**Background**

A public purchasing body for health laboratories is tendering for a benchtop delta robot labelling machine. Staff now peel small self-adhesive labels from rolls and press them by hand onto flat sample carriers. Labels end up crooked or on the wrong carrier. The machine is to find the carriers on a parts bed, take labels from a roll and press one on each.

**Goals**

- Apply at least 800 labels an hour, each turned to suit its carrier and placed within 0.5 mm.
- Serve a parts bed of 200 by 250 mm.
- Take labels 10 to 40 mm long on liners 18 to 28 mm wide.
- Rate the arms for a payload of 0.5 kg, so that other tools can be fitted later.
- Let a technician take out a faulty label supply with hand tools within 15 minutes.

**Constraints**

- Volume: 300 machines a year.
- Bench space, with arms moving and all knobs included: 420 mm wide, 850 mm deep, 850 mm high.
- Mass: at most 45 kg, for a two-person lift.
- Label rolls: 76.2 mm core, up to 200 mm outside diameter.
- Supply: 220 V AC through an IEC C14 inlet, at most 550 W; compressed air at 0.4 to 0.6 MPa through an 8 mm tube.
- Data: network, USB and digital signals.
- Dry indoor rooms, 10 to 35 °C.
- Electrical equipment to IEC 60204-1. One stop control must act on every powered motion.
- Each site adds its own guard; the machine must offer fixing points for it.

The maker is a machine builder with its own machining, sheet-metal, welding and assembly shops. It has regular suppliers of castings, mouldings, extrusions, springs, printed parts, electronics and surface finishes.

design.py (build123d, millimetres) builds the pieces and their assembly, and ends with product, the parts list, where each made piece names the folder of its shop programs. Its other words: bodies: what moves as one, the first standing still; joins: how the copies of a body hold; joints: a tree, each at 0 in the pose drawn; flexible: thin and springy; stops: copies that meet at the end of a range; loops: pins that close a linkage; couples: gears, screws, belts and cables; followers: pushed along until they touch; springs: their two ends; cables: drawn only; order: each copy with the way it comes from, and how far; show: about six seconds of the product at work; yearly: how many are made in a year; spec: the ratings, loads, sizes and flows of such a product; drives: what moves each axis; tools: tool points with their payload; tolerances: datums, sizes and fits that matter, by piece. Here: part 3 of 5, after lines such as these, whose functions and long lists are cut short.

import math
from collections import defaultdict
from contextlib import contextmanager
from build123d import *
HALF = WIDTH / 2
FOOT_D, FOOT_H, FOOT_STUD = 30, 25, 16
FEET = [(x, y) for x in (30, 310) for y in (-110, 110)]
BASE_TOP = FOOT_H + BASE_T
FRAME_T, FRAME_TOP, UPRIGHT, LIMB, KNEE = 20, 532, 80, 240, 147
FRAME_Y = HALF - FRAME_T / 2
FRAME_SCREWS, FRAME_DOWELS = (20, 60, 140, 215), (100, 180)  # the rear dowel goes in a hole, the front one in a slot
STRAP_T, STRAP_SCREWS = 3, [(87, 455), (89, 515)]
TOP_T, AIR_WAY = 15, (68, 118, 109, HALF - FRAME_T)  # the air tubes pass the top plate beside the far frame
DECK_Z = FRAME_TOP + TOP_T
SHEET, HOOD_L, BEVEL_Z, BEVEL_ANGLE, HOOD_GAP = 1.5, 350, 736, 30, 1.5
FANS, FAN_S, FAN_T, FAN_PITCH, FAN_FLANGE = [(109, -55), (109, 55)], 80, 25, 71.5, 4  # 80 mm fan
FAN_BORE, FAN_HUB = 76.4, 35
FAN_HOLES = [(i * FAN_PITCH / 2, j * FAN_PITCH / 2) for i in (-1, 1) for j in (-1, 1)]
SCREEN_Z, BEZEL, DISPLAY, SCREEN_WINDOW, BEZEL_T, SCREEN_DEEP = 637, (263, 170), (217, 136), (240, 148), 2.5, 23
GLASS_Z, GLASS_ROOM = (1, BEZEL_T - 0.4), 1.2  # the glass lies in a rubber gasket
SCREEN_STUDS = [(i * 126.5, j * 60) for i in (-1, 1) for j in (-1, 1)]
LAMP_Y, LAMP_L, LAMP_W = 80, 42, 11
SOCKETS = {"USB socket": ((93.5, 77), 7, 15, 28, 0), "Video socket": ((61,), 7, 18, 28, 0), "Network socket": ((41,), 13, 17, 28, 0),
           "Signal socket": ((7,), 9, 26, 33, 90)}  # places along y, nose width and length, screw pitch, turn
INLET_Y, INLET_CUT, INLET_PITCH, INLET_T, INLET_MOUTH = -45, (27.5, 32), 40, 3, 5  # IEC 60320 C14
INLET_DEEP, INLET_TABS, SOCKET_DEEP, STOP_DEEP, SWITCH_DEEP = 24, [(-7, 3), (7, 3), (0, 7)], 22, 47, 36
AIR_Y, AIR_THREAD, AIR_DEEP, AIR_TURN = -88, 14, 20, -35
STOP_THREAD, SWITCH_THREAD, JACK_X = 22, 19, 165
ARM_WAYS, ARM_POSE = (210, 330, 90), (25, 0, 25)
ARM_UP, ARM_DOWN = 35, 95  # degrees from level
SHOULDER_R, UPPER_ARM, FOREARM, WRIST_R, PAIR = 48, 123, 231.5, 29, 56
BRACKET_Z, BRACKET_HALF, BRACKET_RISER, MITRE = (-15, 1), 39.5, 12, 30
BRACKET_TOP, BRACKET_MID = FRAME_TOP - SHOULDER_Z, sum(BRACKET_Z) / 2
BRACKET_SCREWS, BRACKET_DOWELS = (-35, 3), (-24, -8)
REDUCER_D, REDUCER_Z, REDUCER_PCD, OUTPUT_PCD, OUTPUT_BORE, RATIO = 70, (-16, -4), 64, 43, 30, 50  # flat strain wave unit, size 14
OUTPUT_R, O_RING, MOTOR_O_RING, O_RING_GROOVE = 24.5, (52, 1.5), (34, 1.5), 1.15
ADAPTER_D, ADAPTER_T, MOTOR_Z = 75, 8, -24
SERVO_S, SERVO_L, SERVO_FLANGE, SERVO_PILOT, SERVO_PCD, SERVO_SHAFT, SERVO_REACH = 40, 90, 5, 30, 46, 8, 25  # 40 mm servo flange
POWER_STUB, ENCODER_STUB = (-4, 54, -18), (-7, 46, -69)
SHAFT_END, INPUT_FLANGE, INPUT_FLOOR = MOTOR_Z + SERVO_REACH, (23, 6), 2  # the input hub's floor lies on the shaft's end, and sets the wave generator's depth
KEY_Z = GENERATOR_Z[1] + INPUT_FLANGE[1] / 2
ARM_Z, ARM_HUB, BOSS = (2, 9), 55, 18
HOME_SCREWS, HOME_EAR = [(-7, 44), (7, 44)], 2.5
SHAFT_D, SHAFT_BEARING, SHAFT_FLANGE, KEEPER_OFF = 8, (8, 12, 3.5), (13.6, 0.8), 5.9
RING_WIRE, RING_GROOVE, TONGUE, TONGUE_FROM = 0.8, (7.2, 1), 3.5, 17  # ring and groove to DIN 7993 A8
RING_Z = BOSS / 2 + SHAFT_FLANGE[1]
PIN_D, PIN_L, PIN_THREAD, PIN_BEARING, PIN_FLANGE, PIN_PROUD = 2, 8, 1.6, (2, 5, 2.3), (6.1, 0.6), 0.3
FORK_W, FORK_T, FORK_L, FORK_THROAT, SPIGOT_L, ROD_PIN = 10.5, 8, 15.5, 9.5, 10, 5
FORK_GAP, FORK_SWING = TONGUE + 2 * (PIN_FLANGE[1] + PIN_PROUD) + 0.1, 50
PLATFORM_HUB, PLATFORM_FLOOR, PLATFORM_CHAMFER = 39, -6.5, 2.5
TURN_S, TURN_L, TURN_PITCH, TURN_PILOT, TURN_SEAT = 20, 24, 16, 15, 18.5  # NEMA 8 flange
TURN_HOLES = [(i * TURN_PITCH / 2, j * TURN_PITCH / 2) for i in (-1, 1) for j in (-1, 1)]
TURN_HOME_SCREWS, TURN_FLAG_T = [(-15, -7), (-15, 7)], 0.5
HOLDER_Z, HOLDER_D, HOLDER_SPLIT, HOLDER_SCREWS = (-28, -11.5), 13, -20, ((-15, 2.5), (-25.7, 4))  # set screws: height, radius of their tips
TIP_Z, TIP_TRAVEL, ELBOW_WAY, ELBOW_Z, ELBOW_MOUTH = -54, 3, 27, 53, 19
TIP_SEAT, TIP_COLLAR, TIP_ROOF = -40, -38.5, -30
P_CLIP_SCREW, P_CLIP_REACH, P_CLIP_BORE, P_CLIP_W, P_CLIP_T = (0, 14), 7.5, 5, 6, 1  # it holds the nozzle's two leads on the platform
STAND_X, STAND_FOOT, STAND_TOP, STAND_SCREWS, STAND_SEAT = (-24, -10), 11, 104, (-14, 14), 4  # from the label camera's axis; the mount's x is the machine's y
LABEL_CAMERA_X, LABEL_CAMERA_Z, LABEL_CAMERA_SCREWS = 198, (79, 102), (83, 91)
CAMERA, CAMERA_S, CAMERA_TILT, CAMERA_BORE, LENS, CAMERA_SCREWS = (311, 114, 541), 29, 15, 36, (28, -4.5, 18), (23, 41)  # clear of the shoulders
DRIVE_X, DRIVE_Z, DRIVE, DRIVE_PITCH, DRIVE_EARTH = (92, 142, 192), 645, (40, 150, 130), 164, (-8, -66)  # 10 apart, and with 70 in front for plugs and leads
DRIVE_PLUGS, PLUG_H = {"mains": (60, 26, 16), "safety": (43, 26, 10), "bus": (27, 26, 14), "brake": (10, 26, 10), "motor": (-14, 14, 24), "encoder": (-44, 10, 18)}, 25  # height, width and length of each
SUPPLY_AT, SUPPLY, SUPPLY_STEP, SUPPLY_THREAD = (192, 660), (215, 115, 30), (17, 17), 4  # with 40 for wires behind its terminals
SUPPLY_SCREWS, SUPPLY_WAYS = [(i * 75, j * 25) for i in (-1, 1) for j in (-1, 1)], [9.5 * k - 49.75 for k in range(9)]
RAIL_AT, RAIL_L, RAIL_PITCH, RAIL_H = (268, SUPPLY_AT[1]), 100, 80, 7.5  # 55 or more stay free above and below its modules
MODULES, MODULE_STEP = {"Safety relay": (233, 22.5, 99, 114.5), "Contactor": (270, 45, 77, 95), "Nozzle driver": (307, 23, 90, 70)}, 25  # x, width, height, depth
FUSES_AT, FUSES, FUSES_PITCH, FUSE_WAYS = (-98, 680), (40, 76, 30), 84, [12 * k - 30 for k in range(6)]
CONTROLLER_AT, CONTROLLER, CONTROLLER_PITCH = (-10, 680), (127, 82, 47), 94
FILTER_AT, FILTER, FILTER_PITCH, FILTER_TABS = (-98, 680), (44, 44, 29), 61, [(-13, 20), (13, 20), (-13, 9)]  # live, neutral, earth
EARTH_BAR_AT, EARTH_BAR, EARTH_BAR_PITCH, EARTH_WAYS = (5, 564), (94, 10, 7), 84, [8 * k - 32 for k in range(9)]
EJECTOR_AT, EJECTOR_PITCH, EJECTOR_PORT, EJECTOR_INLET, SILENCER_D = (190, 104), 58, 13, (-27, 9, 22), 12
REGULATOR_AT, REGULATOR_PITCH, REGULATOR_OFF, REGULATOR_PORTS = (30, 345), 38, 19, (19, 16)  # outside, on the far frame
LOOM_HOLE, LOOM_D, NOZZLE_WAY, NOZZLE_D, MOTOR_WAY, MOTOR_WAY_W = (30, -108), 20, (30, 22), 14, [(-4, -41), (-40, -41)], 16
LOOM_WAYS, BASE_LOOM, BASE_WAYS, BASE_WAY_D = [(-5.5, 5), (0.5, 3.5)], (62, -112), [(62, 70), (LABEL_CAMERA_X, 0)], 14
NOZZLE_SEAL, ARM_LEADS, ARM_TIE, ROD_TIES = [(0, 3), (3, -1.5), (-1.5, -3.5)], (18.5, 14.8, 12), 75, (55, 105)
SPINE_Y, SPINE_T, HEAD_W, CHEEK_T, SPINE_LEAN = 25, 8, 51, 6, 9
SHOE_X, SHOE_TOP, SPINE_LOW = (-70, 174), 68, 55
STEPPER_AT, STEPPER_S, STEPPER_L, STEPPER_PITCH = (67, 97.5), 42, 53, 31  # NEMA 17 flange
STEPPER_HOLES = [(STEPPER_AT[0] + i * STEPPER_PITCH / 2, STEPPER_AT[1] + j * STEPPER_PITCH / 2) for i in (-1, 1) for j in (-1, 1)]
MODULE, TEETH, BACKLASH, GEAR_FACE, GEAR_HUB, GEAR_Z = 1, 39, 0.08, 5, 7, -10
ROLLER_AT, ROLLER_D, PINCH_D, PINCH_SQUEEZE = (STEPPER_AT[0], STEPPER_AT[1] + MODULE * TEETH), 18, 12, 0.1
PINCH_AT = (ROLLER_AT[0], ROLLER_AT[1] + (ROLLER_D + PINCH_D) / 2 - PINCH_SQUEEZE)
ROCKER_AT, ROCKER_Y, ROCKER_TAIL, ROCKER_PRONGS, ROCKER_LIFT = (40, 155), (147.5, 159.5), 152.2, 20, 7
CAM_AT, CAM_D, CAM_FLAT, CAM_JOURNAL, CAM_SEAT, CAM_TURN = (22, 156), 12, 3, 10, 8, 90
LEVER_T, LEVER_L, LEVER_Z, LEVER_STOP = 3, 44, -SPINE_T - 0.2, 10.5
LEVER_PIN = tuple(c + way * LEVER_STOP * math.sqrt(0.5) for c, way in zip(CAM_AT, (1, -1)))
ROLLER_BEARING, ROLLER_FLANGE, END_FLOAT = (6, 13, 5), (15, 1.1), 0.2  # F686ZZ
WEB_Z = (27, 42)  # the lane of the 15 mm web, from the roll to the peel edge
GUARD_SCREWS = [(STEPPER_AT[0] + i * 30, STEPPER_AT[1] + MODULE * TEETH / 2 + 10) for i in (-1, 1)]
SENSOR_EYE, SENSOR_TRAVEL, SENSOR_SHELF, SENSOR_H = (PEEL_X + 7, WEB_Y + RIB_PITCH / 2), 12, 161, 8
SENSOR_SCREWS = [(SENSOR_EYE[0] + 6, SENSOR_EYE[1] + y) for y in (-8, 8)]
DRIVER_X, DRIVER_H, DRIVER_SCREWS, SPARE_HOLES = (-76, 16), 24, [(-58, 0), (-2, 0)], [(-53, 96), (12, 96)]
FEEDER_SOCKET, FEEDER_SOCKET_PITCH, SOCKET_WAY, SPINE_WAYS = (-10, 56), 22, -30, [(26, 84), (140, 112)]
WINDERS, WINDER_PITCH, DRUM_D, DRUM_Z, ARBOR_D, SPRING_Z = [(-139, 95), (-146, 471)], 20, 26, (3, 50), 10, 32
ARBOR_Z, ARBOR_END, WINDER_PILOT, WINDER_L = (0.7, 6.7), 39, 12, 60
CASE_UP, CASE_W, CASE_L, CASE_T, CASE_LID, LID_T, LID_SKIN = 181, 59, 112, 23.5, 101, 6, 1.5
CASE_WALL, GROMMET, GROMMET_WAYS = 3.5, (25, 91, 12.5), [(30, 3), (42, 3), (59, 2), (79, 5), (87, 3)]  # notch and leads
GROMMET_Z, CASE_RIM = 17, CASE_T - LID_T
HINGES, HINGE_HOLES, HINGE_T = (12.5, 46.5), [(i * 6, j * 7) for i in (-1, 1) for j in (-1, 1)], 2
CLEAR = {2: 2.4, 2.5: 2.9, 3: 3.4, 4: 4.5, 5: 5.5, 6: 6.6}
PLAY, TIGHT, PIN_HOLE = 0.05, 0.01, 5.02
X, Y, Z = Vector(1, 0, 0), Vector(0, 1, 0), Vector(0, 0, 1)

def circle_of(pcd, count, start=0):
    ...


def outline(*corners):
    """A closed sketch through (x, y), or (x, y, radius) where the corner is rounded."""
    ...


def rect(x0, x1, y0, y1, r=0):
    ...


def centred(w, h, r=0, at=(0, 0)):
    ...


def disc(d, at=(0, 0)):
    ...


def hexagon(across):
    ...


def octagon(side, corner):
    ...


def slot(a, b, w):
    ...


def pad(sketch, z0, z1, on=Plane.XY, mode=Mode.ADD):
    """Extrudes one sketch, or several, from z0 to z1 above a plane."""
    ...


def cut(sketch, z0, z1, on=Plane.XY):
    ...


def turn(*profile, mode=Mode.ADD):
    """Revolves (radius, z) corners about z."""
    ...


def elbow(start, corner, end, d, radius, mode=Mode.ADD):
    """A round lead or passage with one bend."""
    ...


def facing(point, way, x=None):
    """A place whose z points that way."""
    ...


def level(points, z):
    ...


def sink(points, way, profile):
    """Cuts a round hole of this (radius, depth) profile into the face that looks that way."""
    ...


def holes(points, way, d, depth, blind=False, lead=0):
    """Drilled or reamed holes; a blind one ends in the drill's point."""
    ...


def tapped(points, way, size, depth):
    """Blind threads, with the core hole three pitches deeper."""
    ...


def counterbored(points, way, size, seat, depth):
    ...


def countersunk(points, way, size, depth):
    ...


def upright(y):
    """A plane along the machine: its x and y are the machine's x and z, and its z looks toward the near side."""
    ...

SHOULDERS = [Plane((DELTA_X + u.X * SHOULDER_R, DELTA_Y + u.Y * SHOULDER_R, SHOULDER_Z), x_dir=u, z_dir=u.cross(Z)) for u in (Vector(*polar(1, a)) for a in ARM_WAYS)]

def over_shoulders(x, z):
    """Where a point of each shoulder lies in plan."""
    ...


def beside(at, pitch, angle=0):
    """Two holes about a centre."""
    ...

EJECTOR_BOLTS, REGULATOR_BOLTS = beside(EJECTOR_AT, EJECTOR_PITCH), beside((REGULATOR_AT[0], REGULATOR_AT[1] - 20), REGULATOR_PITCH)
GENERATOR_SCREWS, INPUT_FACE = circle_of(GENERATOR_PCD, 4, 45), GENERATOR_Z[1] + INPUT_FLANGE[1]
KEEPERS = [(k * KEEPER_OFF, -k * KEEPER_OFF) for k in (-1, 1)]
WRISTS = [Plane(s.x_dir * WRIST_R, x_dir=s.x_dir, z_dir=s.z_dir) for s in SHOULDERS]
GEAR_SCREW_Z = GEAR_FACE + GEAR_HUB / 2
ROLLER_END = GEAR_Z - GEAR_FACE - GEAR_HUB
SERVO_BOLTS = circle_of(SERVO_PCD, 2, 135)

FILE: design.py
def make_servo_case():
    top, (px, py, pz), (ex, ey, ez) = SERVO_S / 2, POWER_STUB, ENCODER_STUB
    with BuildPart() as servo:
        pad(centred(SERVO_S, SERVO_S, 3), -SERVO_FLANGE, 0)
        pad(octagon(SERVO_S - 0.8, 6.3), -SERVO_L, -SERVO_FLANGE)
        for z0, z1 in ((-13, -SERVO_FLANGE), (-61, -13.6), (-76, -61.6), (1 - SERVO_L, -76.6)):  # front shield, stator, brake, encoder
            pad(octagon(SERVO_S, 6.5), z0, z1)
        pad(disc(SERVO_PILOT - 0.02), 0, 2)
        cut([disc(7.6, p) for p in SERVO_BOLTS], -SERVO_L, -SERVO_FLANGE)
        holes(level(SERVO_BOLTS, 0), Z, CLEAR[4], SERVO_FLANGE)
        turn((0, -56), (9.1, -56), (9.1, -12), (SERVO_SHAFT / 2 + PLAY, -12), (SERVO_SHAFT / 2 + PLAY, 2), (0, 2), mode=Mode.SUBTRACT)
        pad(rect(px - 8, px + 8, top - 1, top + 3), -56, -42)
        pad(centred(10, 11, 3, (px, top + 7.5)), -57, -37)
        pad(disc(9, (px, top + 7.5)), -37, -27)
        elbow((px, top + 7.5, -27), (px, top + 7.5, pz), POWER_STUB, 5.5, 6)
        pad(disc(7, (px, pz)), -py + 4, -py + 13, Plane.XZ)
        pad(rect(ex - 3, ex + 17, top - 1, top + 8, 1.5), -87, -75)
        elbow((ex, top + 4, -76), (ex, top + 4, ez), ENCODER_STUB, 3.5, 4)
        pad(disc(4.6, (ex, ez)), -ey + 3, -ey + 9, Plane.XZ)
        for side in (-1, 1):
            cut(rect(side * (top - 0.6), side * top, 5, 10), -57, -51)
        for p in circle_of(SERVO_S, 2, 45):  # the screws of the encoder's cap
            cut([disc(5.4, p) - disc(4.5, p), hexagon(2).moved(Pos(*p))], -SERVO_L, 1 - SERVO_L)
    return servo.part


def make_servo_rotor():
    r = (SERVO_SHAFT - TIGHT) / 2
    with BuildPart() as rotor:
        turn((0, -55.9), (9, -55.9), (9, -12.1), (r, -12.1), (r, SERVO_REACH - 0.5), (r - 0.5, SERVO_REACH), (0, SERVO_REACH))
        cut(rect(SERVO_SHAFT / 2 - 0.5, r, -r, r), 2.2, SERVO_REACH)
        tapped([(0, 0, SERVO_REACH)], Z, 3, 6)
    return rotor.part


def make_home_sensor():
    """Fork light barrier, in the coordinates of the shoulder."""
    face, (_, y) = BRACKET_Z[1], HOME_SCREWS[0]
    with BuildPart() as sensor:
        pad(rect(-3.5, 3.5, 33, 49), face, 16)
        cut(rect(-3.5, 3.5, 33, 39), 5.5, 11)
        pad(centred(21, 7, 2, (0, y)), face, face + HOME_EAR)
        holes(level(HOME_SCREWS, face + HOME_EAR), Z, 3.2, HOME_EAR)
    return sensor.part


TURN_TOP = PLATFORM_FLOOR + TURN_L

def make_turn_motor_case():
    with BuildPart() as motor:
        pad(octagon(TURN_S, 2.5), PLATFORM_FLOOR, TURN_TOP)
        pad(disc(TURN_PILOT - 0.04), PLATFORM_FLOOR - 1.5, PLATFORM_FLOOR)
        pad(rect(TURN_S / 2, TURN_S / 2 + 4, -4.5, 4.5), 10, 16)
        turn((0, PLATFORM_FLOOR - 1.5), (2.55, PLATFORM_FLOOR - 1.5), (2.55, -3), (5.05, -3), (5.05, 12), (3.55, 12), (3.55, TURN_TOP), (0, TURN_TOP), mode=Mode.SUBTRACT)
        holes(level(TURN_HOLES, PLATFORM_FLOOR), -Z, 2, 3.5)
    return motor.part


def make_turn_motor_shaft():
    with BuildPart() as shaft:
        turn((1.25, HOLDER_SPLIT), (2.49, HOLDER_SPLIT), (2.49, -2.95), (5, -2.95), (5, 11.95), (3.5, 11.95), (3.5, TURN_SEAT), (2.5, TURN_SEAT), (2.5, TURN_SEAT - 5), (1.25, TURN_SEAT - 5))
    return shaft.part


def make_turn_sensor():
    face = BOSS / 2
    with BuildPart() as sensor:
        pad(rect(-22, -11, -3.5, 3.5), face, 26)
        cut(rect(-17.5, -11, -3.5, 3.5), TURN_TOP, 23)
        pad(centred(5, 19, 2, (TURN_HOME_SCREWS[0][0], 0)), face, face + 1.5)
        holes(level(TURN_HOME_SCREWS, face + 1.5), Z, 2.2, 1.5)
    return sensor.part


def make_swivel_stem():
    seat = TURN_SEAT + TURN_FLAG_T
    with BuildPart() as stem:
        turn((1, seat - 4), (2.5, seat - 4), (2.5, seat), (6.5, seat), (6.5, 29, 1), (2.5, 29), (2.5, 36), (1, 36))
    return stem.part


def make_swivel_elbow():
    """The tube leaves along x."""
    with BuildPart() as swivel:
        turn((0, 29.1), (4.25, 29.1), (4.25, 38.5, 0.8), (3.5, 38.5), (3.5, 40), (0, 40))
        elbow((0, 0, 40), (0, 0, ELBOW_Z), (7, 0, ELBOW_Z), 7, 4.5)
        for d, x0, x1 in ((10.5, 5, 14.5), (7, 14.5, 16), (9, 16, ELBOW_MOUTH)):
            pad(disc(d, (0, ELBOW_Z)), x0, x1, Plane.YZ)
        cut(disc(5.1), 29.1, 36.1)
        elbow((0, 0, 36), (0, 0, ELBOW_Z), (7, 0, ELBOW_Z), 2.4, 4.5, Mode.SUBTRACT)
        cut(disc(4, (0, ELBOW_Z)), 6.5, ELBOW_MOUTH, Plane.YZ)
    return swivel.part


def make_nozzle_body():
    with BuildPart() as body:
        turn((1, HOLDER_SPLIT), (3.99, HOLDER_SPLIT), (3.99, HOLDER_Z[0]), (4.5, HOLDER_Z[0]), (4.5, -33.5), (7.5, -33.5), (7.5, -34.5), (5.5, -34.5), (5.5, -42, 0.8),
             (1.7, -42), (1.7, TIP_SEAT), (3, TIP_SEAT), (3, TIP_ROOF), (1, TIP_ROOF))
    return body.part


def make_nozzle_tip():
    """Its 2.5 mm mouth holds a label with 0.4 N."""
    with BuildPart() as tip:
        turn((0.8, TIP_Z + 1), (1.25, TIP_Z), (1.65, TIP_Z), (1.65, TIP_SEAT), (2.95, TIP_SEAT), (2.95, TIP_COLLAR), (1.65, TIP_COLLAR), (1.65, TIP_ROOF - TIP_TRAVEL), (0.8, TIP_ROOF - TIP_TRAVEL))
    return tip.part


# Bought units of the hood

def make_screen_frame():
    with BuildPart() as screen:
        pad(centred(*BEZEL, 6), 0, BEZEL_T)
        cut(centred(BEZEL[0] - 4, BEZEL[1] - 4, 4), BEZEL_T - 0.4, BEZEL_T)
        cut(centred(*(side + 2 * GLASS_ROOM for side in DISPLAY)), GLASS_Z[0] - 0.5, BEZEL_T)
        pad(centred(SCREEN_WINDOW[0] - 2, SCREEN_WINDOW[1] - 2, 4), -SCREEN_DEEP, 0)
        pad([disc(3, p) for p in SCREEN_STUDS], -6, 0)
    return screen.part


def make_screen_glass():
    with BuildPart() as glass:
        pad(centred(*DISPLAY), *GLASS_Z)
    return glass.part


def make_screen_gasket():
    with BuildPart() as gasket:
        pad(centred(*(side + 2 * GLASS_ROOM for side in DISPLAY)), GLASS_Z[0] - 0.7, GLASS_Z[1])
        cut(centred(*DISPLAY), *GLASS_Z)
        cut(centred(*(side - 6 for side in DISPLAY)), 0, GLASS_Z[0])
    return gasket.part


def make_lamp():
    ends = beside((0, 0), LAMP_L - LAMP_W)
    with BuildPart() as lamp:
        pad(slot(*ends, LAMP_W - 0.6), -SHEET, 0)
        pad(slot(*ends, LAMP_W + 6), -SHEET - 4, -SHEET)
    return lamp.part


def make_fan_frame():
    with BuildPart() as frame:
        for z in (0, FAN_T - FAN_FLANGE):
            pad(centred(FAN_S, FAN_S, 3.5), z, z + FAN_FLANGE)
        pad(disc(FAN_S - 0.4), 0, FAN_T)
        cut(disc(FAN_BORE), 0, FAN_T)
        pad([disc(FAN_HUB)] + [centred(FAN_BORE + 1, 4).rotate(Axis.Z, a) for a in (45, 135)], 0, 3)
        holes(level(FAN_HOLES, FAN_T), Z, 4.3, FAN_T)
    return frame.part


def make_fan_rotor():
    with BuildPart() as rotor:
        turn((0, 3), (FAN_HUB / 2, 3), (FAN_HUB / 2, FAN_T - 0.5, 1.5), (0, FAN_T - 0.5))
        for k in range(7):
            pad(slot((-8, 5), (8, FAN_T - 2), 1.2), FAN_HUB / 2 - 4, FAN_BORE / 2 - 2, Plane.YZ.rotated((0, 0, 360 * k / 7)))
    return rotor.part


def make_socket(name):
    """Its flange lies behind the plate."""
    _, w, length, pitch, angle = SOCKETS[name]
    proud = SHEET + (6 if angle else 0)
    with BuildPart() as socket:
        pad(centred(w + 4, pitch + 8, 3), -4, 0)
        pad(centred(w + 3, length + 2, 2), -SOCKET_DEEP, -4)
        pad(centred(w - 0.4, length - 0.4, 1), 0, proud)
        cut(centred(w - 1.6, length - 1.6, 0.5), proud - 6, proud)
        pad(centred(1.8, length - 4), proud - 6, proud - 1)
        holes(level(circle_of(pitch, 2, 90), 0), Z, 3, 4)
    return socket.part


def c14_mouth(gap):
    return outline(*[(i * (x - gap), INLET_MOUTH + y) for i in (1, -1) for x, y in [(12.3, gap - 8.3), (12.3, 3.3 - gap), (7.3, 8.3 - gap)][::i]])


def make_inlet():
    with BuildPart() as inlet:
        pad(outline((15.5, 18, 2), (-15.5, 18, 2), (-26.5, 0, 8), (-15.5, -18, 2), (15.5, -18, 2), (26.5, 0, 8)), 0, INLET_T)
        pad(centred(INLET_CUT[0] - 0.4, INLET_CUT[1] - 0.4, 2.3), -INLET_DEEP, 0)
        cut(c14_mouth(0), INLET_T - 16.5, INLET_T)
        cut(centred(24, 8, 0, (0, -10.2)) - centred(23, 7, 0, (0, -10.2)), INLET_T - 1.5, INLET_T)  # fuse drawer
        pad([centred(0.8, 4.8, 0, p) for p in INLET_TABS], -INLET_DEEP - 8, -INLET_DEEP)
        countersunk(level(circle_of(INLET_PITCH, 2), INLET_T), Z, 3, INLET_T)
    return inlet.part


def make_mains_plug():
    """With the start of its cord."""
    at = (0, INLET_MOUTH)
    with BuildPart() as plug:
        pad(c14_mouth(-0.015), INLET_T - 16, INLET_T)
        pad(centred(28, 23, 4, at), INLET_T, 26)
        loft([centred(w, h, 3, at).moved(Pos(0, 0, z)) for w, h, z in ((21, 18, 26), (13, 13, 46))])
        elbow((*at, 46), (*at, 68), (0, INLET_MOUTH + 40, 72), 9, 14)
    return plug.part


def make_air_inlet():
    """Bulkhead elbow; the tube leaves along x."""
    with BuildPart() as inlet:
        pad(hexagon(17), 0, 6)
        pad(disc(AIR_THREAD), -AIR_DEEP, 0)
        elbow((0, 0, 6), (0, 0, 19), (12, 0, 19), 12, 6.5)
        for d, x0, x1 in ((14.5, 9, 21), (10.5, 21, 22.5), (14, 22.5, 24)):
            pad(disc(d, (0, 19)), x0, x1, Plane.YZ)
        elbow((0, 0, -AIR_DEEP), (0, 0, 19), (12, 0, 19), 6, 6.5, Mode.SUBTRACT)
        cut(disc(8, (0, 19)), 10, 24, Plane.YZ)
    return inlet.part


def make_stop_collar():
    with BuildPart() as collar:
        turn((0, -16), (STOP_THREAD / 2, -16), (STOP_THREAD / 2, 0), (14.75, 0), (14.75, 11), (0, 11))
    return collar.part


def make_stop_head():
    with BuildPart() as head:
        turn((0, 11), (10, 11), (10, 20), (20, 20), (20, 39, 9), (0, 39))
    return head.part


def make_stop_contacts():
    with BuildPart() as contacts:
        pad(centred(38, 24, 2), -STOP_DEEP, -16)
        cut([disc(5.5, (i * 13, j * 5)) for i in (-1, 1) for j in (-1, 1)], -STOP_DEEP, 2 - STOP_DEEP)
    return contacts.part


def make_push_switch():
    r = SWITCH_THREAD / 2
    with BuildPart() as switch:
        turn((0, -SWITCH_DEEP), (r - 1, -SWITCH_DEEP), (r - 1, -14), (r, -14), (r, 0), (r + 1.5, 0), (r + 1.5, 1), (r - 0.5, 2), (7, 2), (7, 1.2), (6.6, 1.2), (6.6, 2.4), (0, 2.4))
    return switch.part


# The brake release jack takes a 5.5 x 2.5 barrel plug
DC_PANEL_SOCKET_PIN = 2.45  # centre pin
DC_PANEL_SOCKET_MOUTH = 6.3  # opening for the plug
DC_PANEL_SOCKET_FLANGE = 13.8  # flange diameter
DC_PANEL_SOCKET_FLANGE_H = 2  # flange height
DC_PANEL_SOCKET_NECK = 12  # major diameter of the neck's thread
DC_PANEL_SOCKET_FLATS = 11  # across the neck's two flats
DC_PANEL_SOCKET_LEN = 14  # neck length behind the panel's front
DC_PANEL_SOCKET_DEEP = 10  # depth that the plug enters
DC_PANEL_SOCKET_PANEL = 2
DC_PANEL_SOCKET_NUT = 14  # nut, across flats
DC_PANEL_SOCKET_NUT_H = 4.3  # nut height
DC_PANEL_SOCKET_TAGS = [[0, 0], [0, -4], [0, 4]]  # solder tags, as [x, y]: centre pin, sleeve, switch
DC_PANEL_SOCKET_TAG = [2.2, 0.4, 4.5]  # tag: width, thickness, length


def make_dc_panel_socket_body():
    with BuildPart() as body:
        Cylinder(DC_PANEL_SOCKET_NECK / 2, DC_PANEL_SOCKET_LEN, align=(Align.CENTER, Align.CENTER, Align.MAX))
        Box(DC_PANEL_SOCKET_NECK, DC_PANEL_SOCKET_FLATS, 2 * DC_PANEL_SOCKET_LEN, mode=Mode.INTERSECT)  # two flats keep it from turning
        Cylinder(DC_PANEL_SOCKET_FLANGE / 2, DC_PANEL_SOCKET_FLANGE_H, align=(Align.CENTER, Align.CENTER, Align.MIN))
        chamfer(body.edges().group_by(Axis.Z)[-1], 0.5)
        with Locations((0, 0, DC_PANEL_SOCKET_FLANGE_H)):
            Cylinder(DC_PANEL_SOCKET_MOUTH / 2, DC_PANEL_SOCKET_DEEP, align=(Align.CENTER, Align.CENTER, Align.MAX), mode=Mode.SUBTRACT)
    return body.part


def make_dc_panel_socket_metal():
    wide, thick, long = DC_PANEL_SOCKET_TAG
    with BuildPart() as metal:
        with Locations((0, 0, DC_PANEL_SOCKET_FLANGE_H - DC_PANEL_SOCKET_DEEP)):
            Cylinder(DC_PANEL_SOCKET_PIN / 2, DC_PANEL_SOCKET_DEEP - 1, align=(Align.CENTER, Align.CENTER, Align.MIN))
        fillet(metal.edges().group_by(Axis.Z)[-1], 0.3 * DC_PANEL_SOCKET_PIN)
        for x, y in DC_PANEL_SOCKET_TAGS:
            with Locations((x, y, -DC_PANEL_SOCKET_LEN - long / 2)):
                Box(wide, thick, long)
            with Locations(Location((x, y, -DC_PANEL_SOCKET_LEN - 0.65 * long), (90, 0, 0))):
                Cylinder(0.28 * wide, 2, mode=Mode.SUBTRACT)  # wire eye
    return metal.part


def make_dc_panel_socket_nut():
    with BuildPart() as nut:
        with BuildSketch(Plane.XY.offset(-DC_PANEL_SOCKET_PANEL)):
            RegularPolygon(DC_PANEL_SOCKET_NUT / 2, 6, major_radius=False, rotation=30)
            Circle(DC_PANEL_SOCKET_NECK / 2 + 0.02, mode=Mode.SUBTRACT)
        extrude(amount=-DC_PANEL_SOCKET_NUT_H)
    return nut.part


# Bought units in the box. On the chassis z points away from the sheet and y up.

def make_servo_drive():
    wide, high, deep = DRIVE
    with BuildPart() as drive:
        pad(centred(wide, DRIVE_PITCH + 12, 3), 0, 4)
        pad(centred(wide, high, 2), 4, deep)
        cut([rect(wide / 2 - 8, wide / 2, -high / 2, high / 2).moved(Pos(0, 0, z)) for z in range(10, 60, 7)], 0, 4.5)  # cooling fins
        pad([centred(w, h, 1, (0, y)) for y, w, h in DRIVE_PLUGS.values()], deep, deep + PLUG_H)
        holes(level(circle_of(DRIVE_PITCH, 2, 90), 4), Z, CLEAR[4], 4)
        holes([(*DRIVE_EARTH, deep)], Z, 4, 7)
    return drive.part


def make_power_supply():
    """Its terminals lie at +x."""
    (length, width, high), (step, block), (first, *_, last) = SUPPLY, SUPPLY_STEP, SUPPLY_WAYS
    edge, pitch = length / 2 - step, SUPPLY_WAYS[1] - first
    with BuildPart() as supply:
        pad(centred(length, width), 0, 1.5)
        pad(rect(-length / 2, edge, -width / 2, width / 2), 1.5, high)
        pad(rect(edge, length / 2 - 2, first - pitch / 2 - 0.75, last + pitch / 2 + 0.75), 1.5, block)
        pad([centred(step - 2, 1.5, 0, (edge + step / 2 - 1, y - pitch / 2)) for y in SUPPLY_WAYS + [last + pitch]], block, high - 5)
        pad([disc(6.6, (edge + step / 2, y)) for y in SUPPLY_WAYS], block, block + 2.5)
        cut([slot((x, -44), (x, 44), 3) for x in range(-96, 81, 8)], high - 1, high)
        holes(level(SUPPLY_SCREWS, 0), -Z, 4, SUPPLY_THREAD)
    return supply.part


def make_rail():
    """Top hat rail 35 x 7.5, EN 60715."""
    half = [(13.5, 0), (13.5, RAIL_H - 1), (17.5, RAIL_H - 1), (17.5, RAIL_H), (12.5, RAIL_H), (12.5, 1)]
    with BuildPart() as rail:
        pad(outline(*half, *[(-y, z) for y, z in half[::-1]]), -RAIL_L / 2, RAIL_L / 2, Plane.YZ)
        holes(level(circle_of(RAIL_PITCH, 2), 1), Z, CLEAR[4], 1)
    return rail.part


def make_rail_module(name):
    """Its wires enter from above and below, and their screws are turned from the front."""
    _, width, high, depth = MODULES[name]
    front, step = RAIL_H + depth, RAIL_H + depth - MODULE_STEP
    half = [(17.5, RAIL_H), (17.5, RAIL_H - 1), (16.9, RAIL_H - 1), (17.6, 4), (high / 2, 4), (high / 2, step), (22.5, step), (22.5, front)]
    with BuildPart() as module:
        pad(outline(*half, *[(-y, z) for y, z in half[::-1]]), -width / 2, width / 2, Plane.YZ)
        count = int(width // 7)
        cut([disc(4, (7 * k - 3.5 * (count - 1), way * (high / 2 - 7))) for k in range(count) for way in (-1, 1)], step - 1.5, step)
    return module.part


def make_fuse_block():
    wide, long, high = FUSES
    with BuildPart() as block:
        pad(centred(14, FUSES_PITCH + 12, 3), 0, 4)
        pad(centred(wide, long, 2), 0, high)
        pad([centred(4, 11, 0.5, (0, y)) for y in FUSE_WAYS], high, high + 6)  # the fuses
        cut([disc(4, (x, y)) for y in FUSE_WAYS for x in (-13, 13)], high - 1.5, high)
        holes(level(circle_of(FUSES_PITCH, 2, 90), 4), Z, CLEAR[4], 4)
    return block.part


def make_controller():
    """A fanless box with its sockets above and below."""
    wide, high, deep = CONTROLLER
    with BuildPart() as controller:
        pad(centred(14, CONTROLLER_PITCH + 12, 3), 0, 4)
        pad(centred(wide, high, 2), 0, deep)
        cut([centred(3, high, 0, (x, 0)) for x in range(-54, 55, 6)], deep - 5, deep)  # cooling fins
        holes(level(circle_of(CONTROLLER_PITCH, 2, 90), 4), Z, CLEAR[4], 4)
    return controller.part


def make_mains_filter():
    """The can, with the earth's tab below."""
    wide, long, high = FILTER
    with BuildPart() as mains:
        pad(centred(14, FILTER_PITCH + 10, 3), 0, 1)
        pad(centred(wide, long, 3), 0, high)
        cut([centred(9, 5, 1, at) for at in FILTER_TABS[:2]], -long / 2, long / 2, Plane.XZ)
        pad(centred(6.3, 0.8, 0, FILTER_TABS[2]), 0, long / 2 + 10, Plane.XZ)
        holes(level(circle_of(FILTER_PITCH, 2, 90), 1), Z, CLEAR[4], 1)
    return mains.part


def make_filter_pole():
    """Live or neutral, led through the can in insulation. The mains come to its lower tab."""
    end = FILTER[1] / 2
    with BuildPart() as pole:
        pad(centred(9, 5, 1), -end - 2, end + 2, Plane.XZ)
        pad(centred(6.3, 0.8, 0), -end - 10, end + 10, Plane.XZ)
    return pole.part


def make_earth_bar():
    """Each wire has a way and a screw of its own."""
    long, high, thick = EARTH_BAR
    with BuildPart() as bar:
        pad(centred(long, high), 0, thick)
        pad([disc(5.5, (x, 0)) for x in EARTH_WAYS], thick, thick + 3)
        holes([(x, high / 2, thick / 2) for x in EARTH_WAYS], Y, 4, high)
        holes(level(circle_of(EARTH_BAR_PITCH, 2), thick), Z, CLEAR[4], thick)
    return bar.part


def make_ejector():
    """Venturi with its two valves and vacuum switch. Air enters at -x, the vacuum port is on the filter, and the silencer blows out under the top plate."""
    port, (x, y, z) = (EJECTOR_PORT, 0), EJECTOR_INLET
    with BuildPart() as ejector:
        pad(centred(EJECTOR_PITCH + 10, 12, 3), 0, 4)
        pad(centred(46, 30, 2), 4, 36)
        pad([centred(10, 26, 1, (u, 0)) for u in (-16, -4)], 36, 58)
        pad(disc(17, port), 36, 56)
        pad(disc(SILENCER_D, port), 1 - TOP_T, 4)
        pad(disc(11, (y, z)), x, x + 6, Plane.YZ)
        cut(disc(4, port), z, 56)
        cut(disc(7, port), 1 - TOP_T, z)
        elbow(EJECTOR_INLET, (EJECTOR_PORT, y, z), (*port, z), 6, 4, Mode.SUBTRACT)
        holes(level(circle_of(EJECTOR_PITCH, 2), 4), Z, CLEAR[4], 4)
    return ejector.part


def make_regulator():
    """Its z is upright, and its bracket lies behind it, toward -y. The tubes come down into two elbows, and the gauge looks outward.
    The bowl keeps the water until the cock under it is pressed."""
    (port, mouth), wall = REGULATOR_PORTS, -REGULATOR_OFF
    drop = REGULATOR_BOLTS[0][1] - REGULATOR_AT[1]
    with BuildPart() as regulator:
        pad(centred(REGULATOR_PITCH + 10, 12, 3, (0, drop)), -wall - 2, -wall, Plane.XZ)
        pad(rect(-13, 13, wall, wall + 2), drop, 13)
        pad(rect(-10, 10, wall, 0), -10, 10)
        pad(centred(26, 26, 3), -13, 13)
        turn((0, -70), (3, -70), (3, -64), (4.5, -64), (4.5, -56), (12, -56, 5), (12, -13), (10, -13), (10, 20), (12.5, 20), (12.5, 42, 2), (0, 42))
        pad(disc(26), -25, -13, Plane.XZ)
        cut(disc(23), -25, -24, Plane.XZ)
        for x in (-port, port):
            elbow((x / 2, 0, 0), (x, 0, 0), (x, 0, mouth), 10, 5.5)
            elbow((0, 0, 0), (x, 0, 0), (x, 0, mouth), 6, 5.5, Mode.SUBTRACT)
        holes([(x, wall + 2, drop) for x, _ in circle_of(REGULATOR_PITCH, 2)], Y, CLEAR[4], 2)
    return regulator.part


def make_camera(side, z0, z1, lens, lens_z, screws, way):
    """It is held by threads in the side that looks that way."""
    with BuildPart() as camera:
        pad(centred(side, side, 2), z0, z1)
        pad(disc(lens), *sorted(lens_z))
        sink([(0, 0, lens_z[1])], Z if lens_z[1] > lens_z[0] else -Z, [(lens / 2 - 1.5, 0), (lens / 2 - 3, 1.5)])
        holes([way * side / 2 + Z * z for z in screws], way, 3, 5.5)
    return camera.part


def make_top_camera():
    d, front, back = LENS
    return make_camera(CAMERA_S, back, back + CAMERA_S, d, (back, front), CAMERA_SCREWS, -X)


def make_label_camera():
    return make_camera(-2 * STAND_X[1], *LABEL_CAMERA_Z, 12, (LABEL_CAMERA_Z[1], STAND_TOP + 5), LABEL_CAMERA_SCREWS, -X)


def make_earth_tag():
    with BuildPart() as tag:
        pad([disc(8), rect(0, 8, -2, 2)], 0, 0.8)
        pad(rect(7, 15, -2.2, 2.2), 0, 4.4)
        cut(disc(4.3), 0, 0.8)
    return tag.part


# Bought units of the feeder. A motor's shaft points along z from its flange.

def make_feed_motor_case():
    bolts = [(x - STEPPER_AT[0], y - STEPPER_AT[1]) for x, y in STEPPER_HOLES]
    with BuildPart() as motor:
        pad(octagon(STEPPER_S - 0.6, 6), -STEPPER_L, 0)
        for z in (-9, -STEPPER_L):
            pad(octagon(STEPPER_S, 4), z, z + 9)
        pad(disc(21.96), 0, 2)
        pad(rect(-STEPPER_S / 2 - 5, -STEPPER_S / 2, -8, 8), 1 - STEPPER_L, 8 - STEPPER_L)
        turn((0, -STEPPER_L), (13.5, -STEPPER_L), (13.5, 6 - STEPPER_L), (2.55, 6 - STEPPER_L), (2.55, -40), (10.1, -40), (10.1, -10), (2.55, -10), (2.55, 2), (0, 2), mode=Mode.SUBTRACT)
        holes(level(bolts, 0), Z, 3, 5)
        holes(level(bolts, -STEPPER_L), -Z, 3.5, 1.5)
    return motor.part


def make_feed_motor_encoder():
    with BuildPart() as encoder:
        turn((2.6, 6 - STEPPER_L), (13.5, 6 - STEPPER_L), (13.5, 0.5 - STEPPER_L), (10.5, 0.5 - STEPPER_L), (10.5, 4 - STEPPER_L), (2.6, 4 - STEPPER_L))
    return encoder.part


def make_feed_motor_shaft():
    with BuildPart() as shaft:
        turn((0, 1 - STEPPER_L), (2.49, 1 - STEPPER_L), (2.49, -39.9), (10, -39.9), (10, -10.1), (2.49, -10.1), (2.49, -ROLLER_END), (0, -ROLLER_END))
        cut(rect(2, 3, -3, 3), 7, -ROLLER_END)
    return shaft.part


def make_winder_motor_case():
    with BuildPart() as motor:
        turn((0, -WINDER_L), (12.2, -WINDER_L), (12.2, -27), (14, -27), (14, 0), (WINDER_PILOT / 2 - 0.02, 0), (WINDER_PILOT / 2 - 0.02, 4), (3.05, 4), (3.05, -4), (5.05, -4), (5.05, -8), (0, -8))
        holes(level(circle_of(WINDER_PITCH, 2, 90), 0), Z, 3, 5.5)
    return motor.part


def make_winder_motor_shaft():
    with BuildPart() as shaft:
        turn((0, -7.95), (5, -7.95), (5, -4.05), (2.99, -4.05), (2.99, SPINE_T + 12), (0, SPINE_T + 12))
        cut(rect(-3, 3, 2.5, 3), SPINE_T, SPINE_T + 12)
    return shaft.part


def make_feed_driver():
    with BuildPart() as driver:
        pad(rect(*DRIVER_X, SPINE_Y - HEAD_W, SPINE_Y - 1, 1.5), 0, DRIVER_H)
        counterbored(level(DRIVER_SCREWS, DRIVER_H), Z, 3, DRIVER_H - 4, DRIVER_H)
    return driver.part


def make_feeder_socket():
    with BuildPart() as socket:
        pad(centred(FEEDER_SOCKET_PITCH + 8, 11, 2), 0, 2)
        pad(centred(14, 10, 1), 2, 12)
        cut(centred(10, 6, 1), 7, 12)
        holes(level(circle_of(FEEDER_SOCKET_PITCH, 2), 2), Z, CLEAR[3], 2)
    return socket.part


def make_feeder_plug():
    """An angled plug; its lead leaves along -x, low enough to pass under the spine."""
    with BuildPart() as plug:
        pad(centred(10.03, 6.03, 1), 7.2, 12)
        pad(rect(-8, 7, -11, 5, 2), 12, 24)
    return plug.part


def make_label_sensor():
    """It looks up through the pick bed, and hangs under z = 0; x and y are the machine's. A label's front edge trips it, and the feed runs on by a set length."""
    x, y = SENSOR_EYE
    with BuildPart() as sensor:
        pad(rect(x - 1.7, x + 10, y - 12, y + 12, 1), -SENSOR_H, 0)
        pad(disc(3, SENSOR_EYE), 0, 6.5)
        holes(level(SENSOR_SCREWS, 0), Z, 3, 6)
    return sensor.part


def make_grommet():
    """It slides into the notch of the feeder's case, and the lid holds it."""
    (y0, y1, low), high = GROMMET, CASE_T - LID_SKIN
    with BuildPart() as grommet:
        pad(rect(0, CASE_WALL, y0, y1), low, high)
        pad([rect(x, x + 1, y0 - 1, y1 + 1) for x in (-1, CASE_WALL)], low - 0.5, CASE_RIM)
        cut([disc(d, (y, GROMMET_Z)) for y, d in GROMMET_WAYS], -1, CASE_WALL + 1, Plane.YZ)
    return grommet.part


def make_case_hinge():
    with BuildPart() as hinge:
        pad(centred(19, 20, 1), 0, HINGE_T)
        pad(disc(6, (0, 3.5)), -9.5, 9.5, Plane.YZ)
        for x in (-3.3, 3):  # the gaps between its knuckles
            cut(rect(-3, 3, 3.5, 7) - disc(2.5, (0, 3.5)), x, x + 0.3, Plane.YZ)
        holes(level(HINGE_HOLES, HINGE_T), Z, CLEAR[2], HINGE_T)
    return hinge.part


# Where each copy sits, and the order in which they go together

AT, BODIES, JOINS, JOINTS, LOOPS, COUPLES, DRIVES, STOPS, SPRINGS, FOLLOWERS, ORDER = defaultdict(list), defaultdict(list), *([] for _ in range(9))
SCREWS, BENCHES = {}, [ORDER]
HERE, FLIP = Location(), Rot(180, 0, 0)


def xyz(v):
    return [round(c, 4) for c in Vector(v)]


class Fitter:
    """Sets pieces on a body, in the coordinates of a plane, and notes each as a step of the assembly."""

    def __init__(self, plane=Plane.XY, body="frame", steel="Black"):
        self.plane, self.body, self.steel = Plane(plane) if isinstance(plane, Location) else plane, body, steel

    def within(self, place=HERE, body=None):
        return Fitter(self.plane.location * place, body or self.body, self.steel)

    def point(self, p):
        return xyz(self.plane.from_local_coords(Vector(p)))

    def way(self, v):
        return xyz(self.plane.from_local_coords(Vector(v)) - self.plane.origin)

    def set(self, piece, place=HERE, body=None):
        AT[piece].append(self.plane.location * (place if isinstance(place, Location) else Pos(*place)))
        name = f"{piece}-{len(AT[piece])}"
        BODIES[body or self.body].append(name)
        return name

    def step(self, copies, way=Z, travel=30):
        """A list as the travel gives several moves, from the copy's place outward."""
        BENCHES[-1].append({"put": copies, **({"path": [self.way(move) for move in travel]} if isinstance(travel, list) else {"from": self.way(way), "travel": travel})})
        return copies

    def put(self, piece, place=HERE, way=Z, travel=30, **joins):
        return self.put_all(piece, [place], way, travel, **joins)[0]

    def put_all(self, piece, places, way=Z, travel=30, **joins):
        copies = self.step([self.set(piece, place) for place in places], way, travel)
        JOINS.extend([copy, other, kind] for kind, other in joins.items() for copy in copies)
        return copies

    def screw(self, kind, d, length, points, way=Z, travel=0, lock=False):
        piece = f"{self.steel} {kind.lower()} screw M{d}x{length}" + ", thread lock" * lock
        SCREWS[piece] = (kind, d, length)
        return self.put_all(piece, [facing(p, way) for p in points], way, travel or length + 2)

    def bearing(self, name, place, way, seat, journal=None, inner_body=None, travel=12):
        """Both rings go in together; the outer one is pressed into its seat."""
        outer, inner = self.step([self.set(f"{name} outer ring", place), self.set(f"{name} inner ring", place, inner_body)], way, travel)
        JOINS.extend([[outer, seat, "press"]] + ([[inner, journal, "press"]] if journal else []))  # light fits, made fast with retaining compound
        return inner

    def tie(self, piece, place, around):
        tie = self.set(piece, place)
        BENCHES[-1].append({"put": [tie], "in_place": "tied"})
        JOINS.append([tie, around, "tie"])

    def earth(self, screw=None):
        """On a seat that is masked for coating: a toothed washer, the tag with its leads along x, and a screw of this length, or a nut on a stud."""
        self.put("Toothed lock washer", travel=12)
        self.put("Earth tag", (0, 0, 0.5), travel=12)
        self.screw("Cap", 4, screw, [(0, 0, 1.3)]) if screw else self.put("Nut M4", (0, 0, 1.3), travel=12)

    def locked(self, kind, length, points):
        """M4 screws, each on a toothed washer."""
        self.put_all("Toothed lock washer", points, travel=12)
        self.screw(kind, 4, length, [Vector(p) + Z * 0.5 for p in points])

    def studs(self, points, sheet):
        """Pressed in from behind the sheet, whose face is z = 0."""
        self.put_all("Clinch stud", level(points, -SHEET), -Z, 12, press=sheet)

    def joint(self, name, on, kind="hinge", axis=Z, **more):
        JOINTS.append({"name": name, "type": kind, "on": on, "moves": self.body, "at": self.point((0, 0, 0)), "axis": self.way(axis), **more})

    @contextmanager
    def aside(self, group, way, travel):
        """What is put meanwhile is built on the bench, and then brought in as one."""
        BENCHES.append([])
        yield
        steps = BENCHES.pop()
        BENCHES[-1].append({"group": group, "steps": steps})
        self.step(["@" + group], way, travel)


SHOP = Fitter()


def fit_frame():
    SHOP.put("Base plate", (0, 0, FOOT_H))
    SHOP.put_all("Foot", level(FEET, FOOT_H), -Z)
    for piece, side in (("Near frame", -1), ("Far frame", 1)):
        with SHOP.aside(piece.lower(), Z, 30):
            frame = SHOP.put(piece, upright(side * FRAME_Y + FRAME_T / 2).location)
            for edge, out in ((BASE_TOP, -Z), (FRAME_TOP, Z)):
                SHOP.put_all("Frame dowel", [facing(Vector(x, side * FRAME_Y, edge) - out * 9, out) for x in FRAME_DOWELS], out, press=frame)
        SHOP.screw("Cap", 6, 20, [(x, side * FRAME_Y, FOOT_H + 9) for x in FRAME_SCREWS], -Z)
        face = side * (HALF - FRAME_T - STRAP_T)
        SHOP.put("Cable strap", upright(max(face, face + side * STRAP_T)).location, -side * Y)
        SHOP.screw("Button", 3, 8, [(x, face, z) for x, z in STRAP_SCREWS], -side * Y)
    SHOP.put("Top plate", (0, 0, FRAME_TOP))
    SHOP.screw("Cap", 6, 20, [(x, y, DECK_Z - 7) for x in FRAME_SCREWS for y in (-FRAME_Y, FRAME_Y)])
    SHOP.put_all("Cable clip", [facing((18.5, FRAME_T - HALF, z), Y, X) for z in (140, 240, 340)], Y, glue="Near frame-1")
    SHOP.put("Loom seal", (*BASE_LOOM, BASE_TOP - 6), travel=20, press="Base plate-1")
    SHOP.put_all("Base grommet", level(BASE_WAYS, BASE_TOP - 6), travel=20, press="Base plate-1")
    SHOP.put_all("Cable clip", [facing(p, -Z, x) for p, x in (((BASE_LOOM[0], -40, FOOT_H), X), ((150, 0, FOOT_H), Y))], -Z, glue="Base plate-1")


ARMS = [Fitter(s.location * Rot(0, 0, -angle), f"upper arm {k}") for k, (s, angle) in enumerate(zip(SHOULDERS, ARM_POSE), 1)]
ELBOWS = [arm.plane.from_local_coords((UPPER_ARM, 0, 0)) for arm in ARMS]


def platform_centre():
    a, b, c = (elbow - wrist.origin for elbow, wrist in zip(ELBOWS, WRISTS))
    u, v = b - a, c - a
    normal = u.cross(v)
    middle = a + (normal.cross(u) * v.length ** 2 + v.cross(normal) * u.length ** 2) / (2 * normal.length ** 2)
    return middle - normal.normalized() * math.copysign(math.sqrt(FOREARM ** 2 - (middle - a).length ** 2), normal.Z)


PLATFORM = Fitter(Pos(platform_centre()), "platform")
REACHES = [(PLATFORM.plane.origin + wrist.origin - elbow).normalized() for elbow, wrist in zip(ELBOWS, WRISTS)]
PIN_WAYS = [s.z_dir.cross(reach).normalized() for s, reach in zip(SHOULDERS, REACHES)]
LEAD_ROD = Fitter(Plane(ELBOWS[0] + SHOULDERS[0].z_dir * PAIR / 2, x_dir=PIN_WAYS[0], z_dir=REACHES[0]), "forearm 1a")

NOZZLE_PLUG = Fitter(SHOULDERS[0]).within(facing((NOZZLE_WAY[0], BRACKET_TOP + 10, NOZZLE_WAY[1]), -Y, X))


def fit_cross_shaft(boss, seat, keepers, k, joint):
    """Two flanged bearings in a boss, the shaft through them, and two small flanged bearings in each of its tongues.
    The first bearing is pressed on the shaft on the bench, up to its snap ring, and goes into the boss with it. The second is pressed from the
    other side by a sleeve on both its rings, while a stepped anvil backs the boss and the shaft's end: no pressing force passes the balls."""
    shaft = Fitter(Plane(boss.plane.origin, x_dir=PIN_WAYS[k], z_dir=SHOULDERS[k].z_dir), f"{joint} shaft {k + 1}")
    snap_ring = lambda way: shaft.put("Snap ring", facing(way * (RING_Z + RING_WIRE / 2), way), way, PAIR / 2)
    bearing = lambda end, travel: boss.bearing("Cross shaft bearing", facing(end * (RING_Z - SHAFT_BEARING[2]), end), -Z, seat, copy, shaft.body, travel)
    with shaft.aside(shaft.body, Z, PAIR):
        copy = shaft.put("Cross shaft")
        snap_ring(Z)
        bearing(Z, PAIR)
    bearing(-Z, PAIR / 2)
    snap_ring(-Z)
    for way in (Z, -Z):
        boss.screw("Pan", 2, 5, [Vector(*p) + way * RING_Z for p in keepers], way, lock=True)
    for rod, end in (("a", Z), ("b", -Z)):
        for way in (X, -X):
            shaft.bearing("Fork bearing", facing(end * PAIR / 2 + way * (TONGUE / 2 + PIN_FLANGE[1] - PIN_BEARING[2]), way), way, copy, inner_body=f"forearm {k + 1}{rod}")
    return shaft

def fit_motor(at, rotor):
    """The wave generator is made fast on the motor in the open, at its depth, and goes into the reducer with it."""
    face = Pos(0, 0, MOTOR_Z)
    with at.aside(f"motor of {rotor.body}", -Z, 40):
        at.put("Motor adapter", face, -Z)
        at.put("Motor O-ring", (0, 0, MOTOR_Z + O_RING_GROOVE / 2), -Z)
        motor = at.step([at.set("Servo motor", face), rotor.set("Servo rotor", face)], -Z, 40)
        at.screw("Cap", 4, 12, level(SERVO_BOLTS, MOTOR_Z - SERVO_FLANGE), -Z, lock=True)
        with at.aside(f"hub of {rotor.body}", Z, 30):
            rotor.put("Input hub")
            generator = rotor.put("Wave generator", way=-Z)
            rotor.screw("Button", 3, 10, level(GENERATOR_SCREWS, INPUT_FACE), lock=True)
        rotor.screw("Button", 3, 6, [(0, 0, SHAFT_END + INPUT_FLOOR)], lock=True)
        rotor.screw("Set", 3, 6, [(SERVO_SHAFT / 2 + 5.5, 0, KEY_Z)], X, 12, lock=True)
    at.screw("Cap", 3, 10, level(circle_of(REDUCER_PCD, 4, 22.5), MOTOR_Z + 3.5), -Z, 105, lock=True)
    return motor, generator


def fit_shoulder(k):
    n, at, arm = k + 1, Fitter(SHOULDERS[k]), ARMS[k]
    rotor = at.within(body=f"rotor {n}")
    with SHOP.aside(f"shoulder {n}", -Z, 130):
        bracket = at.put("Shoulder bracket")
        at.put_all("Short dowel", [facing((x, BRACKET_TOP - 6, BRACKET_MID), Y) for x in BRACKET_DOWELS], Y, press=bracket)
        _, output, _ = at.step([at.set("Reducer housing"), arm.set("Reducer output"), at.set("Reducer seal", (0, 0, -2))], -Z)
        at.screw("Cap", 3, 16, level(circle_of(REDUCER_PCD, 8), REDUCER_Z[0]), -Z, lock=True)
        at.put("Reducer O-ring", (0, 0, REDUCER_Z[0] + O_RING_GROOVE / 2), -Z)
        motor, generator = fit_motor(at, rotor)
        with arm.aside(arm.body, Z, 30):  # its bearings are pressed in on the bench, not against the reducer
            shaft = fit_cross_shaft(arm.within(Pos(UPPER_ARM, 0, 0)), arm.put("Upper arm"), [(x, -y) for x, y in KEEPERS], k, "elbow")
        arm.screw("Button", 3, 12, level(circle_of(OUTPUT_PCD, 12, 15), ARM_Z[1]), lock=True)
        at.put("Home sensor", way=Y)
        at.screw("Cap", 3, 8, level(HOME_SCREWS, BRACKET_Z[1] + HOME_EAR))
    SHOP.screw("Cap", 5, 20, [(*over_shoulders(x, BRACKET_MID)[k], DECK_Z - 6) for x in BRACKET_SCREWS], lock=True)
    at.put("Motor cable seal", facing((0, BRACKET_TOP + 10, 0), -Y, X), Y, 20, press="Top plate-1")
    # The ends of the range need the other arms to follow: the controller also keeps the platform in the field where no links meet
    arm.joint(f"shoulder {n}", "frame", axis=-Z, range=[-ARM_UP - ARM_POSE[k], ARM_DOWN - ARM_POSE[k]])
    rotor.joint(f"rotor {n}", "frame", axis=-Z)
    shaft.joint(f"elbow {n}", arm.body)
    COUPLES.append({"follows": f"rotor {n}", "drive": f"shoulder {n}", "ratio": -RATIO, "between": [generator, output], "unit": True})
    DRIVES.append({"joint": f"shoulder {n}", "by": motor, "rated": 5.4, "peak": 12, "speed": 600, "brake": True})


def fit_platform():
    nozzle, tip, swivel = (PLATFORM.within(body=body) for body in ("nozzle", "nozzle tip", "swivel"))
    platform = PLATFORM.put("Platform")
    motor = PLATFORM.step([PLATFORM.set("Nozzle motor"), nozzle.set("Nozzle motor shaft")], Z, 40)
    PLATFORM.screw("Cap", 2, 5, level(TURN_HOLES, -BOSS / 2), -Z, lock=True)
    nozzle.put("Nozzle flag", (0, 0, TURN_SEAT))
    nozzle.step([nozzle.set("Swivel stem"), swivel.set("Swivel elbow", Rot(0, 0, ELBOW_WAY))])
    PLATFORM.put("Nozzle home sensor", way=-X)
    PLATFORM.screw("Cap", 2, 5, level(TURN_HOME_SCREWS, BOSS / 2 + 1.5), lock=True)
    PLATFORM.put("Platform cable clamp", (*P_CLIP_SCREW, BOSS / 2), Y)
    PLATFORM.screw("Button", 3, 8, [(*P_CLIP_SCREW, BOSS / 2 + 2 * P_CLIP_T)], lock=True)
    nozzle.put("Nozzle holder", way=-Z)
    body, end, spring = nozzle.step([nozzle.set("Nozzle body"), tip.set("Nozzle tip"), nozzle.set("Nozzle spring", (0, 0, TIP_COLLAR))], -Z)
    for (z, r), length in zip(HOLDER_SCREWS, (4, 3)):
        nozzle.screw("Set", 3, length, [(0, r + length, z)], Y, lock=True)
    for k, wrist in enumerate(WRISTS):
        shaft = fit_cross_shaft(PLATFORM.within(wrist.location), platform, KEEPERS, k, "wrist")
        if k:
            LOOPS.extend({"between": [shaft.body, "platform"], "at": shaft.point(way * (RING_Z - SHAFT_BEARING[2] / 2)), "axis": shaft.way(Z)} for way in (Z, -Z))
        else:
            PLATFORM.within(wrist.location).joint("wrist 1", shaft.body)
    nozzle.joint("nozzle turn", "platform", range=[-180, 180])
    swivel.joint("swivel", "nozzle", slack=True)  # a sealed running joint, which its tube keeps from turning with the nozzle
    tip.joint("nozzle spring", "nozzle", "slide", range=[0, TIP_TRAVEL])
    STOPS.extend({"joint": "nozzle spring", "at": at, "between": [end, body]} for at in (0, TIP_TRAVEL))
    SPRINGS.append({"copy": spring, "from": ["nozzle", tip.point((0, 0, TIP_ROOF))], "to": ["nozzle tip", tip.point((0, 0, TIP_COLLAR))]})
    DRIVES.append({"joint": "nozzle turn", "by": motor, "rated": 0.016, "peak": 0.018, "speed": 1800})


def fit_forearm(k, rod, way, travel):
    """A tube with a fork bonded and pinned in each end. Its z runs from the elbow to the wrist."""
    side, name = SHOULDERS[k].z_dir * (PAIR / 2 if rod == "a" else -PAIR / 2), f"forearm {k + 1}{rod}"
    top = Fitter(Plane(ELBOWS[k] + side, x_dir=PIN_WAYS[k], z_dir=REACHES[k]), name)
    ends = (top, top.within(Pos(0, 0, FOREARM) * FLIP))
    with SHOP.aside(name, way, travel):
        tube = top.put("Forearm tube", (0, 0, FORK_L))
        for end in ends:
            fork = end.put("Rod fork", way=-Z, glue=tube)
            end.put("Tube pin", facing((-3, 0, FORK_L + ROD_PIN), X), X, 10, press=fork)
    top.joint(f"elbow fork {k + 1}{rod}", f"elbow shaft {k + 1}", axis=X, range=[-FORK_SWING - fork_angle(k), FORK_SWING - fork_angle(k)])
    if rod == "a":
        ends[1].within(body=f"wrist shaft {k + 1}").joint(f"wrist fork {k + 1}", name, axis=-X, range=[-FORK_SWING - fork_angle(k), FORK_SWING - fork_angle(k)])
    else:
        LOOPS.append({"between": [name, f"wrist shaft {k + 1}"], "at": ends[1].point((0, 0, 0)), "axis": top.way(X)})
    return ends


def fork_angle(k):
    """How far the forearms lean out of their arm's plane."""
    return -math.degrees(math.asin(REACHES[k].dot(SHOULDERS[k].z_dir)))


def pin_fork(end):
    """The screw slides through both bearings, and stops on its shoulder without drawing the fork shut."""
    end.put("Fork screw", facing((-FORK_GAP / 2, 0, 0), X), X, 14)


def fit_delta():
    for k in range(3):
        fit_shoulder(k)
    first = [fit_forearm(0, rod, REACHES[0], 30) for rod in "ab"]
    for upper, _ in first:
        pin_fork(upper)
    with SHOP.aside("platform", REACHES[0], 30):
        fit_platform()
    for _, lower in first:
        pin_fork(lower)
    for k in (1, 2):
        for rod, way in (("a", 1), ("b", -1)):
            for pivot in fit_forearm(k, rod, SHOULDERS[k].z_dir * way, 25):
                pin_fork(pivot)
    SHOP.put("Loom seal", (*LOOM_HOLE, FRAME_TOP + 4), travel=20, press="Top plate-1")
    SHOP.put("Air tube seal", (0, 0, FRAME_TOP + 4), travel=20, press="Top plate-1")
    NOZZLE_PLUG.put("Nozzle cable seal", way=-Z, travel=20, press="Top plate-1")
    ARMS[0].tie("Arm tie", facing((ARM_TIE, 0, 0), X, Y), "Upper arm-1")
    for z in ROD_TIES:
        LEAD_ROD.tie("Forearm tie", (0, 0, z), "Forearm tube-1")


FEEDER = Fitter(steel="Stainless")
SPINE, FEEDER_PORT = FEEDER.within(upright(SPINE_Y).location), FEEDER.within(facing((SHOE_X[0], *FEEDER_SOCKET), -X, -Y))
FEED_SHAFT, FEED_ROLLER = SPINE.within(Pos(*STEPPER_AT) * Rot(0, 0, 180), "feed shaft"), SPINE.within(Pos(*ROLLER_AT), "feed roller")


def fit_feed_drive(spine):
    """The stepper turns the knurled roller through two equal gears behind the spine."""
    motor, roller, lying = FEED_SHAFT, FEED_ROLLER, Pos(*STEPPER_AT) * FLIP
    case, _, shaft = SPINE.step([SPINE.set("Feed motor", lying), SPINE.set("Feed motor encoder", lying), motor.set("Feed motor shaft", FLIP)], Z, 40)
    SPINE.screw("Cap", 3, 8, level(STEPPER_HOLES, 4 - SPINE_T), -Z)
    ring = SPINE.bearing("Roller bearing", Pos(*ROLLER_AT, ROLLER_FLANGE[1] - ROLLER_BEARING[2]), Z, spine, inner_body=roller.body)
    knurled = roller.put("Feed roller", travel=40, press=ring)
    for on in (motor, roller):
        on.joint("feed" if on is motor else on.body, "frame")
    DRIVES.append({"joint": "feed", "by": [case, shaft], "rated": 0.4, "peak": 0.55, "speed": 960})
    return knurled


def fit_feed_gears():
    """They and their guard go on after the cheek, so that an anvil backs the roller's end while the cheek's bearing is pressed on."""
    gears = []
    for on in (FEED_SHAFT, FEED_ROLLER):
        gears.append(on.put("Feed gear", Pos(0, 0, GEAR_Z) * FLIP, -Z))
        on.screw("Set", 3, 6, [(8, 0, GEAR_Z - GEAR_SCREW_Z)], X, lock=True)
    SPINE.put("Gear guard", (0, 0, -SPINE_T), -Z)
    SPINE.screw("Cap", 3, 8, level(GUARD_SCREWS, -SPINE_T - 3), -Z)
    COUPLES.insert(0, {"follows": "feed roller", "drive": "feed", "ratio": -1, "between": gears[::-1]})


def fit_nip(spine, knurled):
    """A quarter turn of the lever opens the nip by 3 mm, and it stays open."""
    cam, rocker, pinch = SPINE.within(Pos(*CAM_AT), "release"), SPINE.within(body="pinch rocker"), SPINE.within(Pos(*PINCH_AT), "pinch roller")
    SPINE.put("Rocker pin", (*ROCKER_AT, HEAD_W + 3.5 - 60), press=spine)
    stop = SPINE.put("Short dowel", (*LEVER_PIN, -12), press=spine)
    lobe = cam.put("Release cam")
    lever = cam.put("Release lever", (0, 0, LEVER_Z), -Z)
    cam.put("Large washer M4", (0, 0, LEVER_Z - LEVER_T - 1), -Z)
    cam.screw("Button", 4, 6, [(0, 0, LEVER_Z - LEVER_T - 1)], -Z, lock=True)
    with SPINE.aside("pinch rocker", Z, 60):
        arm = rocker.put("Pinch rocker")
        tyre = pinch.put("Pinch roller", (0, 0, WEB_Z[0] + 0.5), Y)
        rocker.put("Pinch roller pin", (*PINCH_AT, ROCKER_PRONGS + 0.5), travel=40, press=arm)
    cam.joint("release", "frame", axis=-Z, range=[0, CAM_TURN], holds_by=[lobe, arm])
    rocker.within(Pos(*ROCKER_AT)).joint("pinch rocker", "frame", range=[0, ROCKER_LIFT])
    pinch.joint("pinch roller", "pinch rocker")
    STOPS.extend({"joint": "release", "at": at, "between": [lever, stop]} for at in (0, CAM_TURN))
    FOLLOWERS.append({"joint": "pinch rocker", "between": [arm, lobe], "toward": -1})
    COUPLES.append({"follows": "pinch roller", "drive": "feed roller", "between": [tyre, knurled], "friction": True})
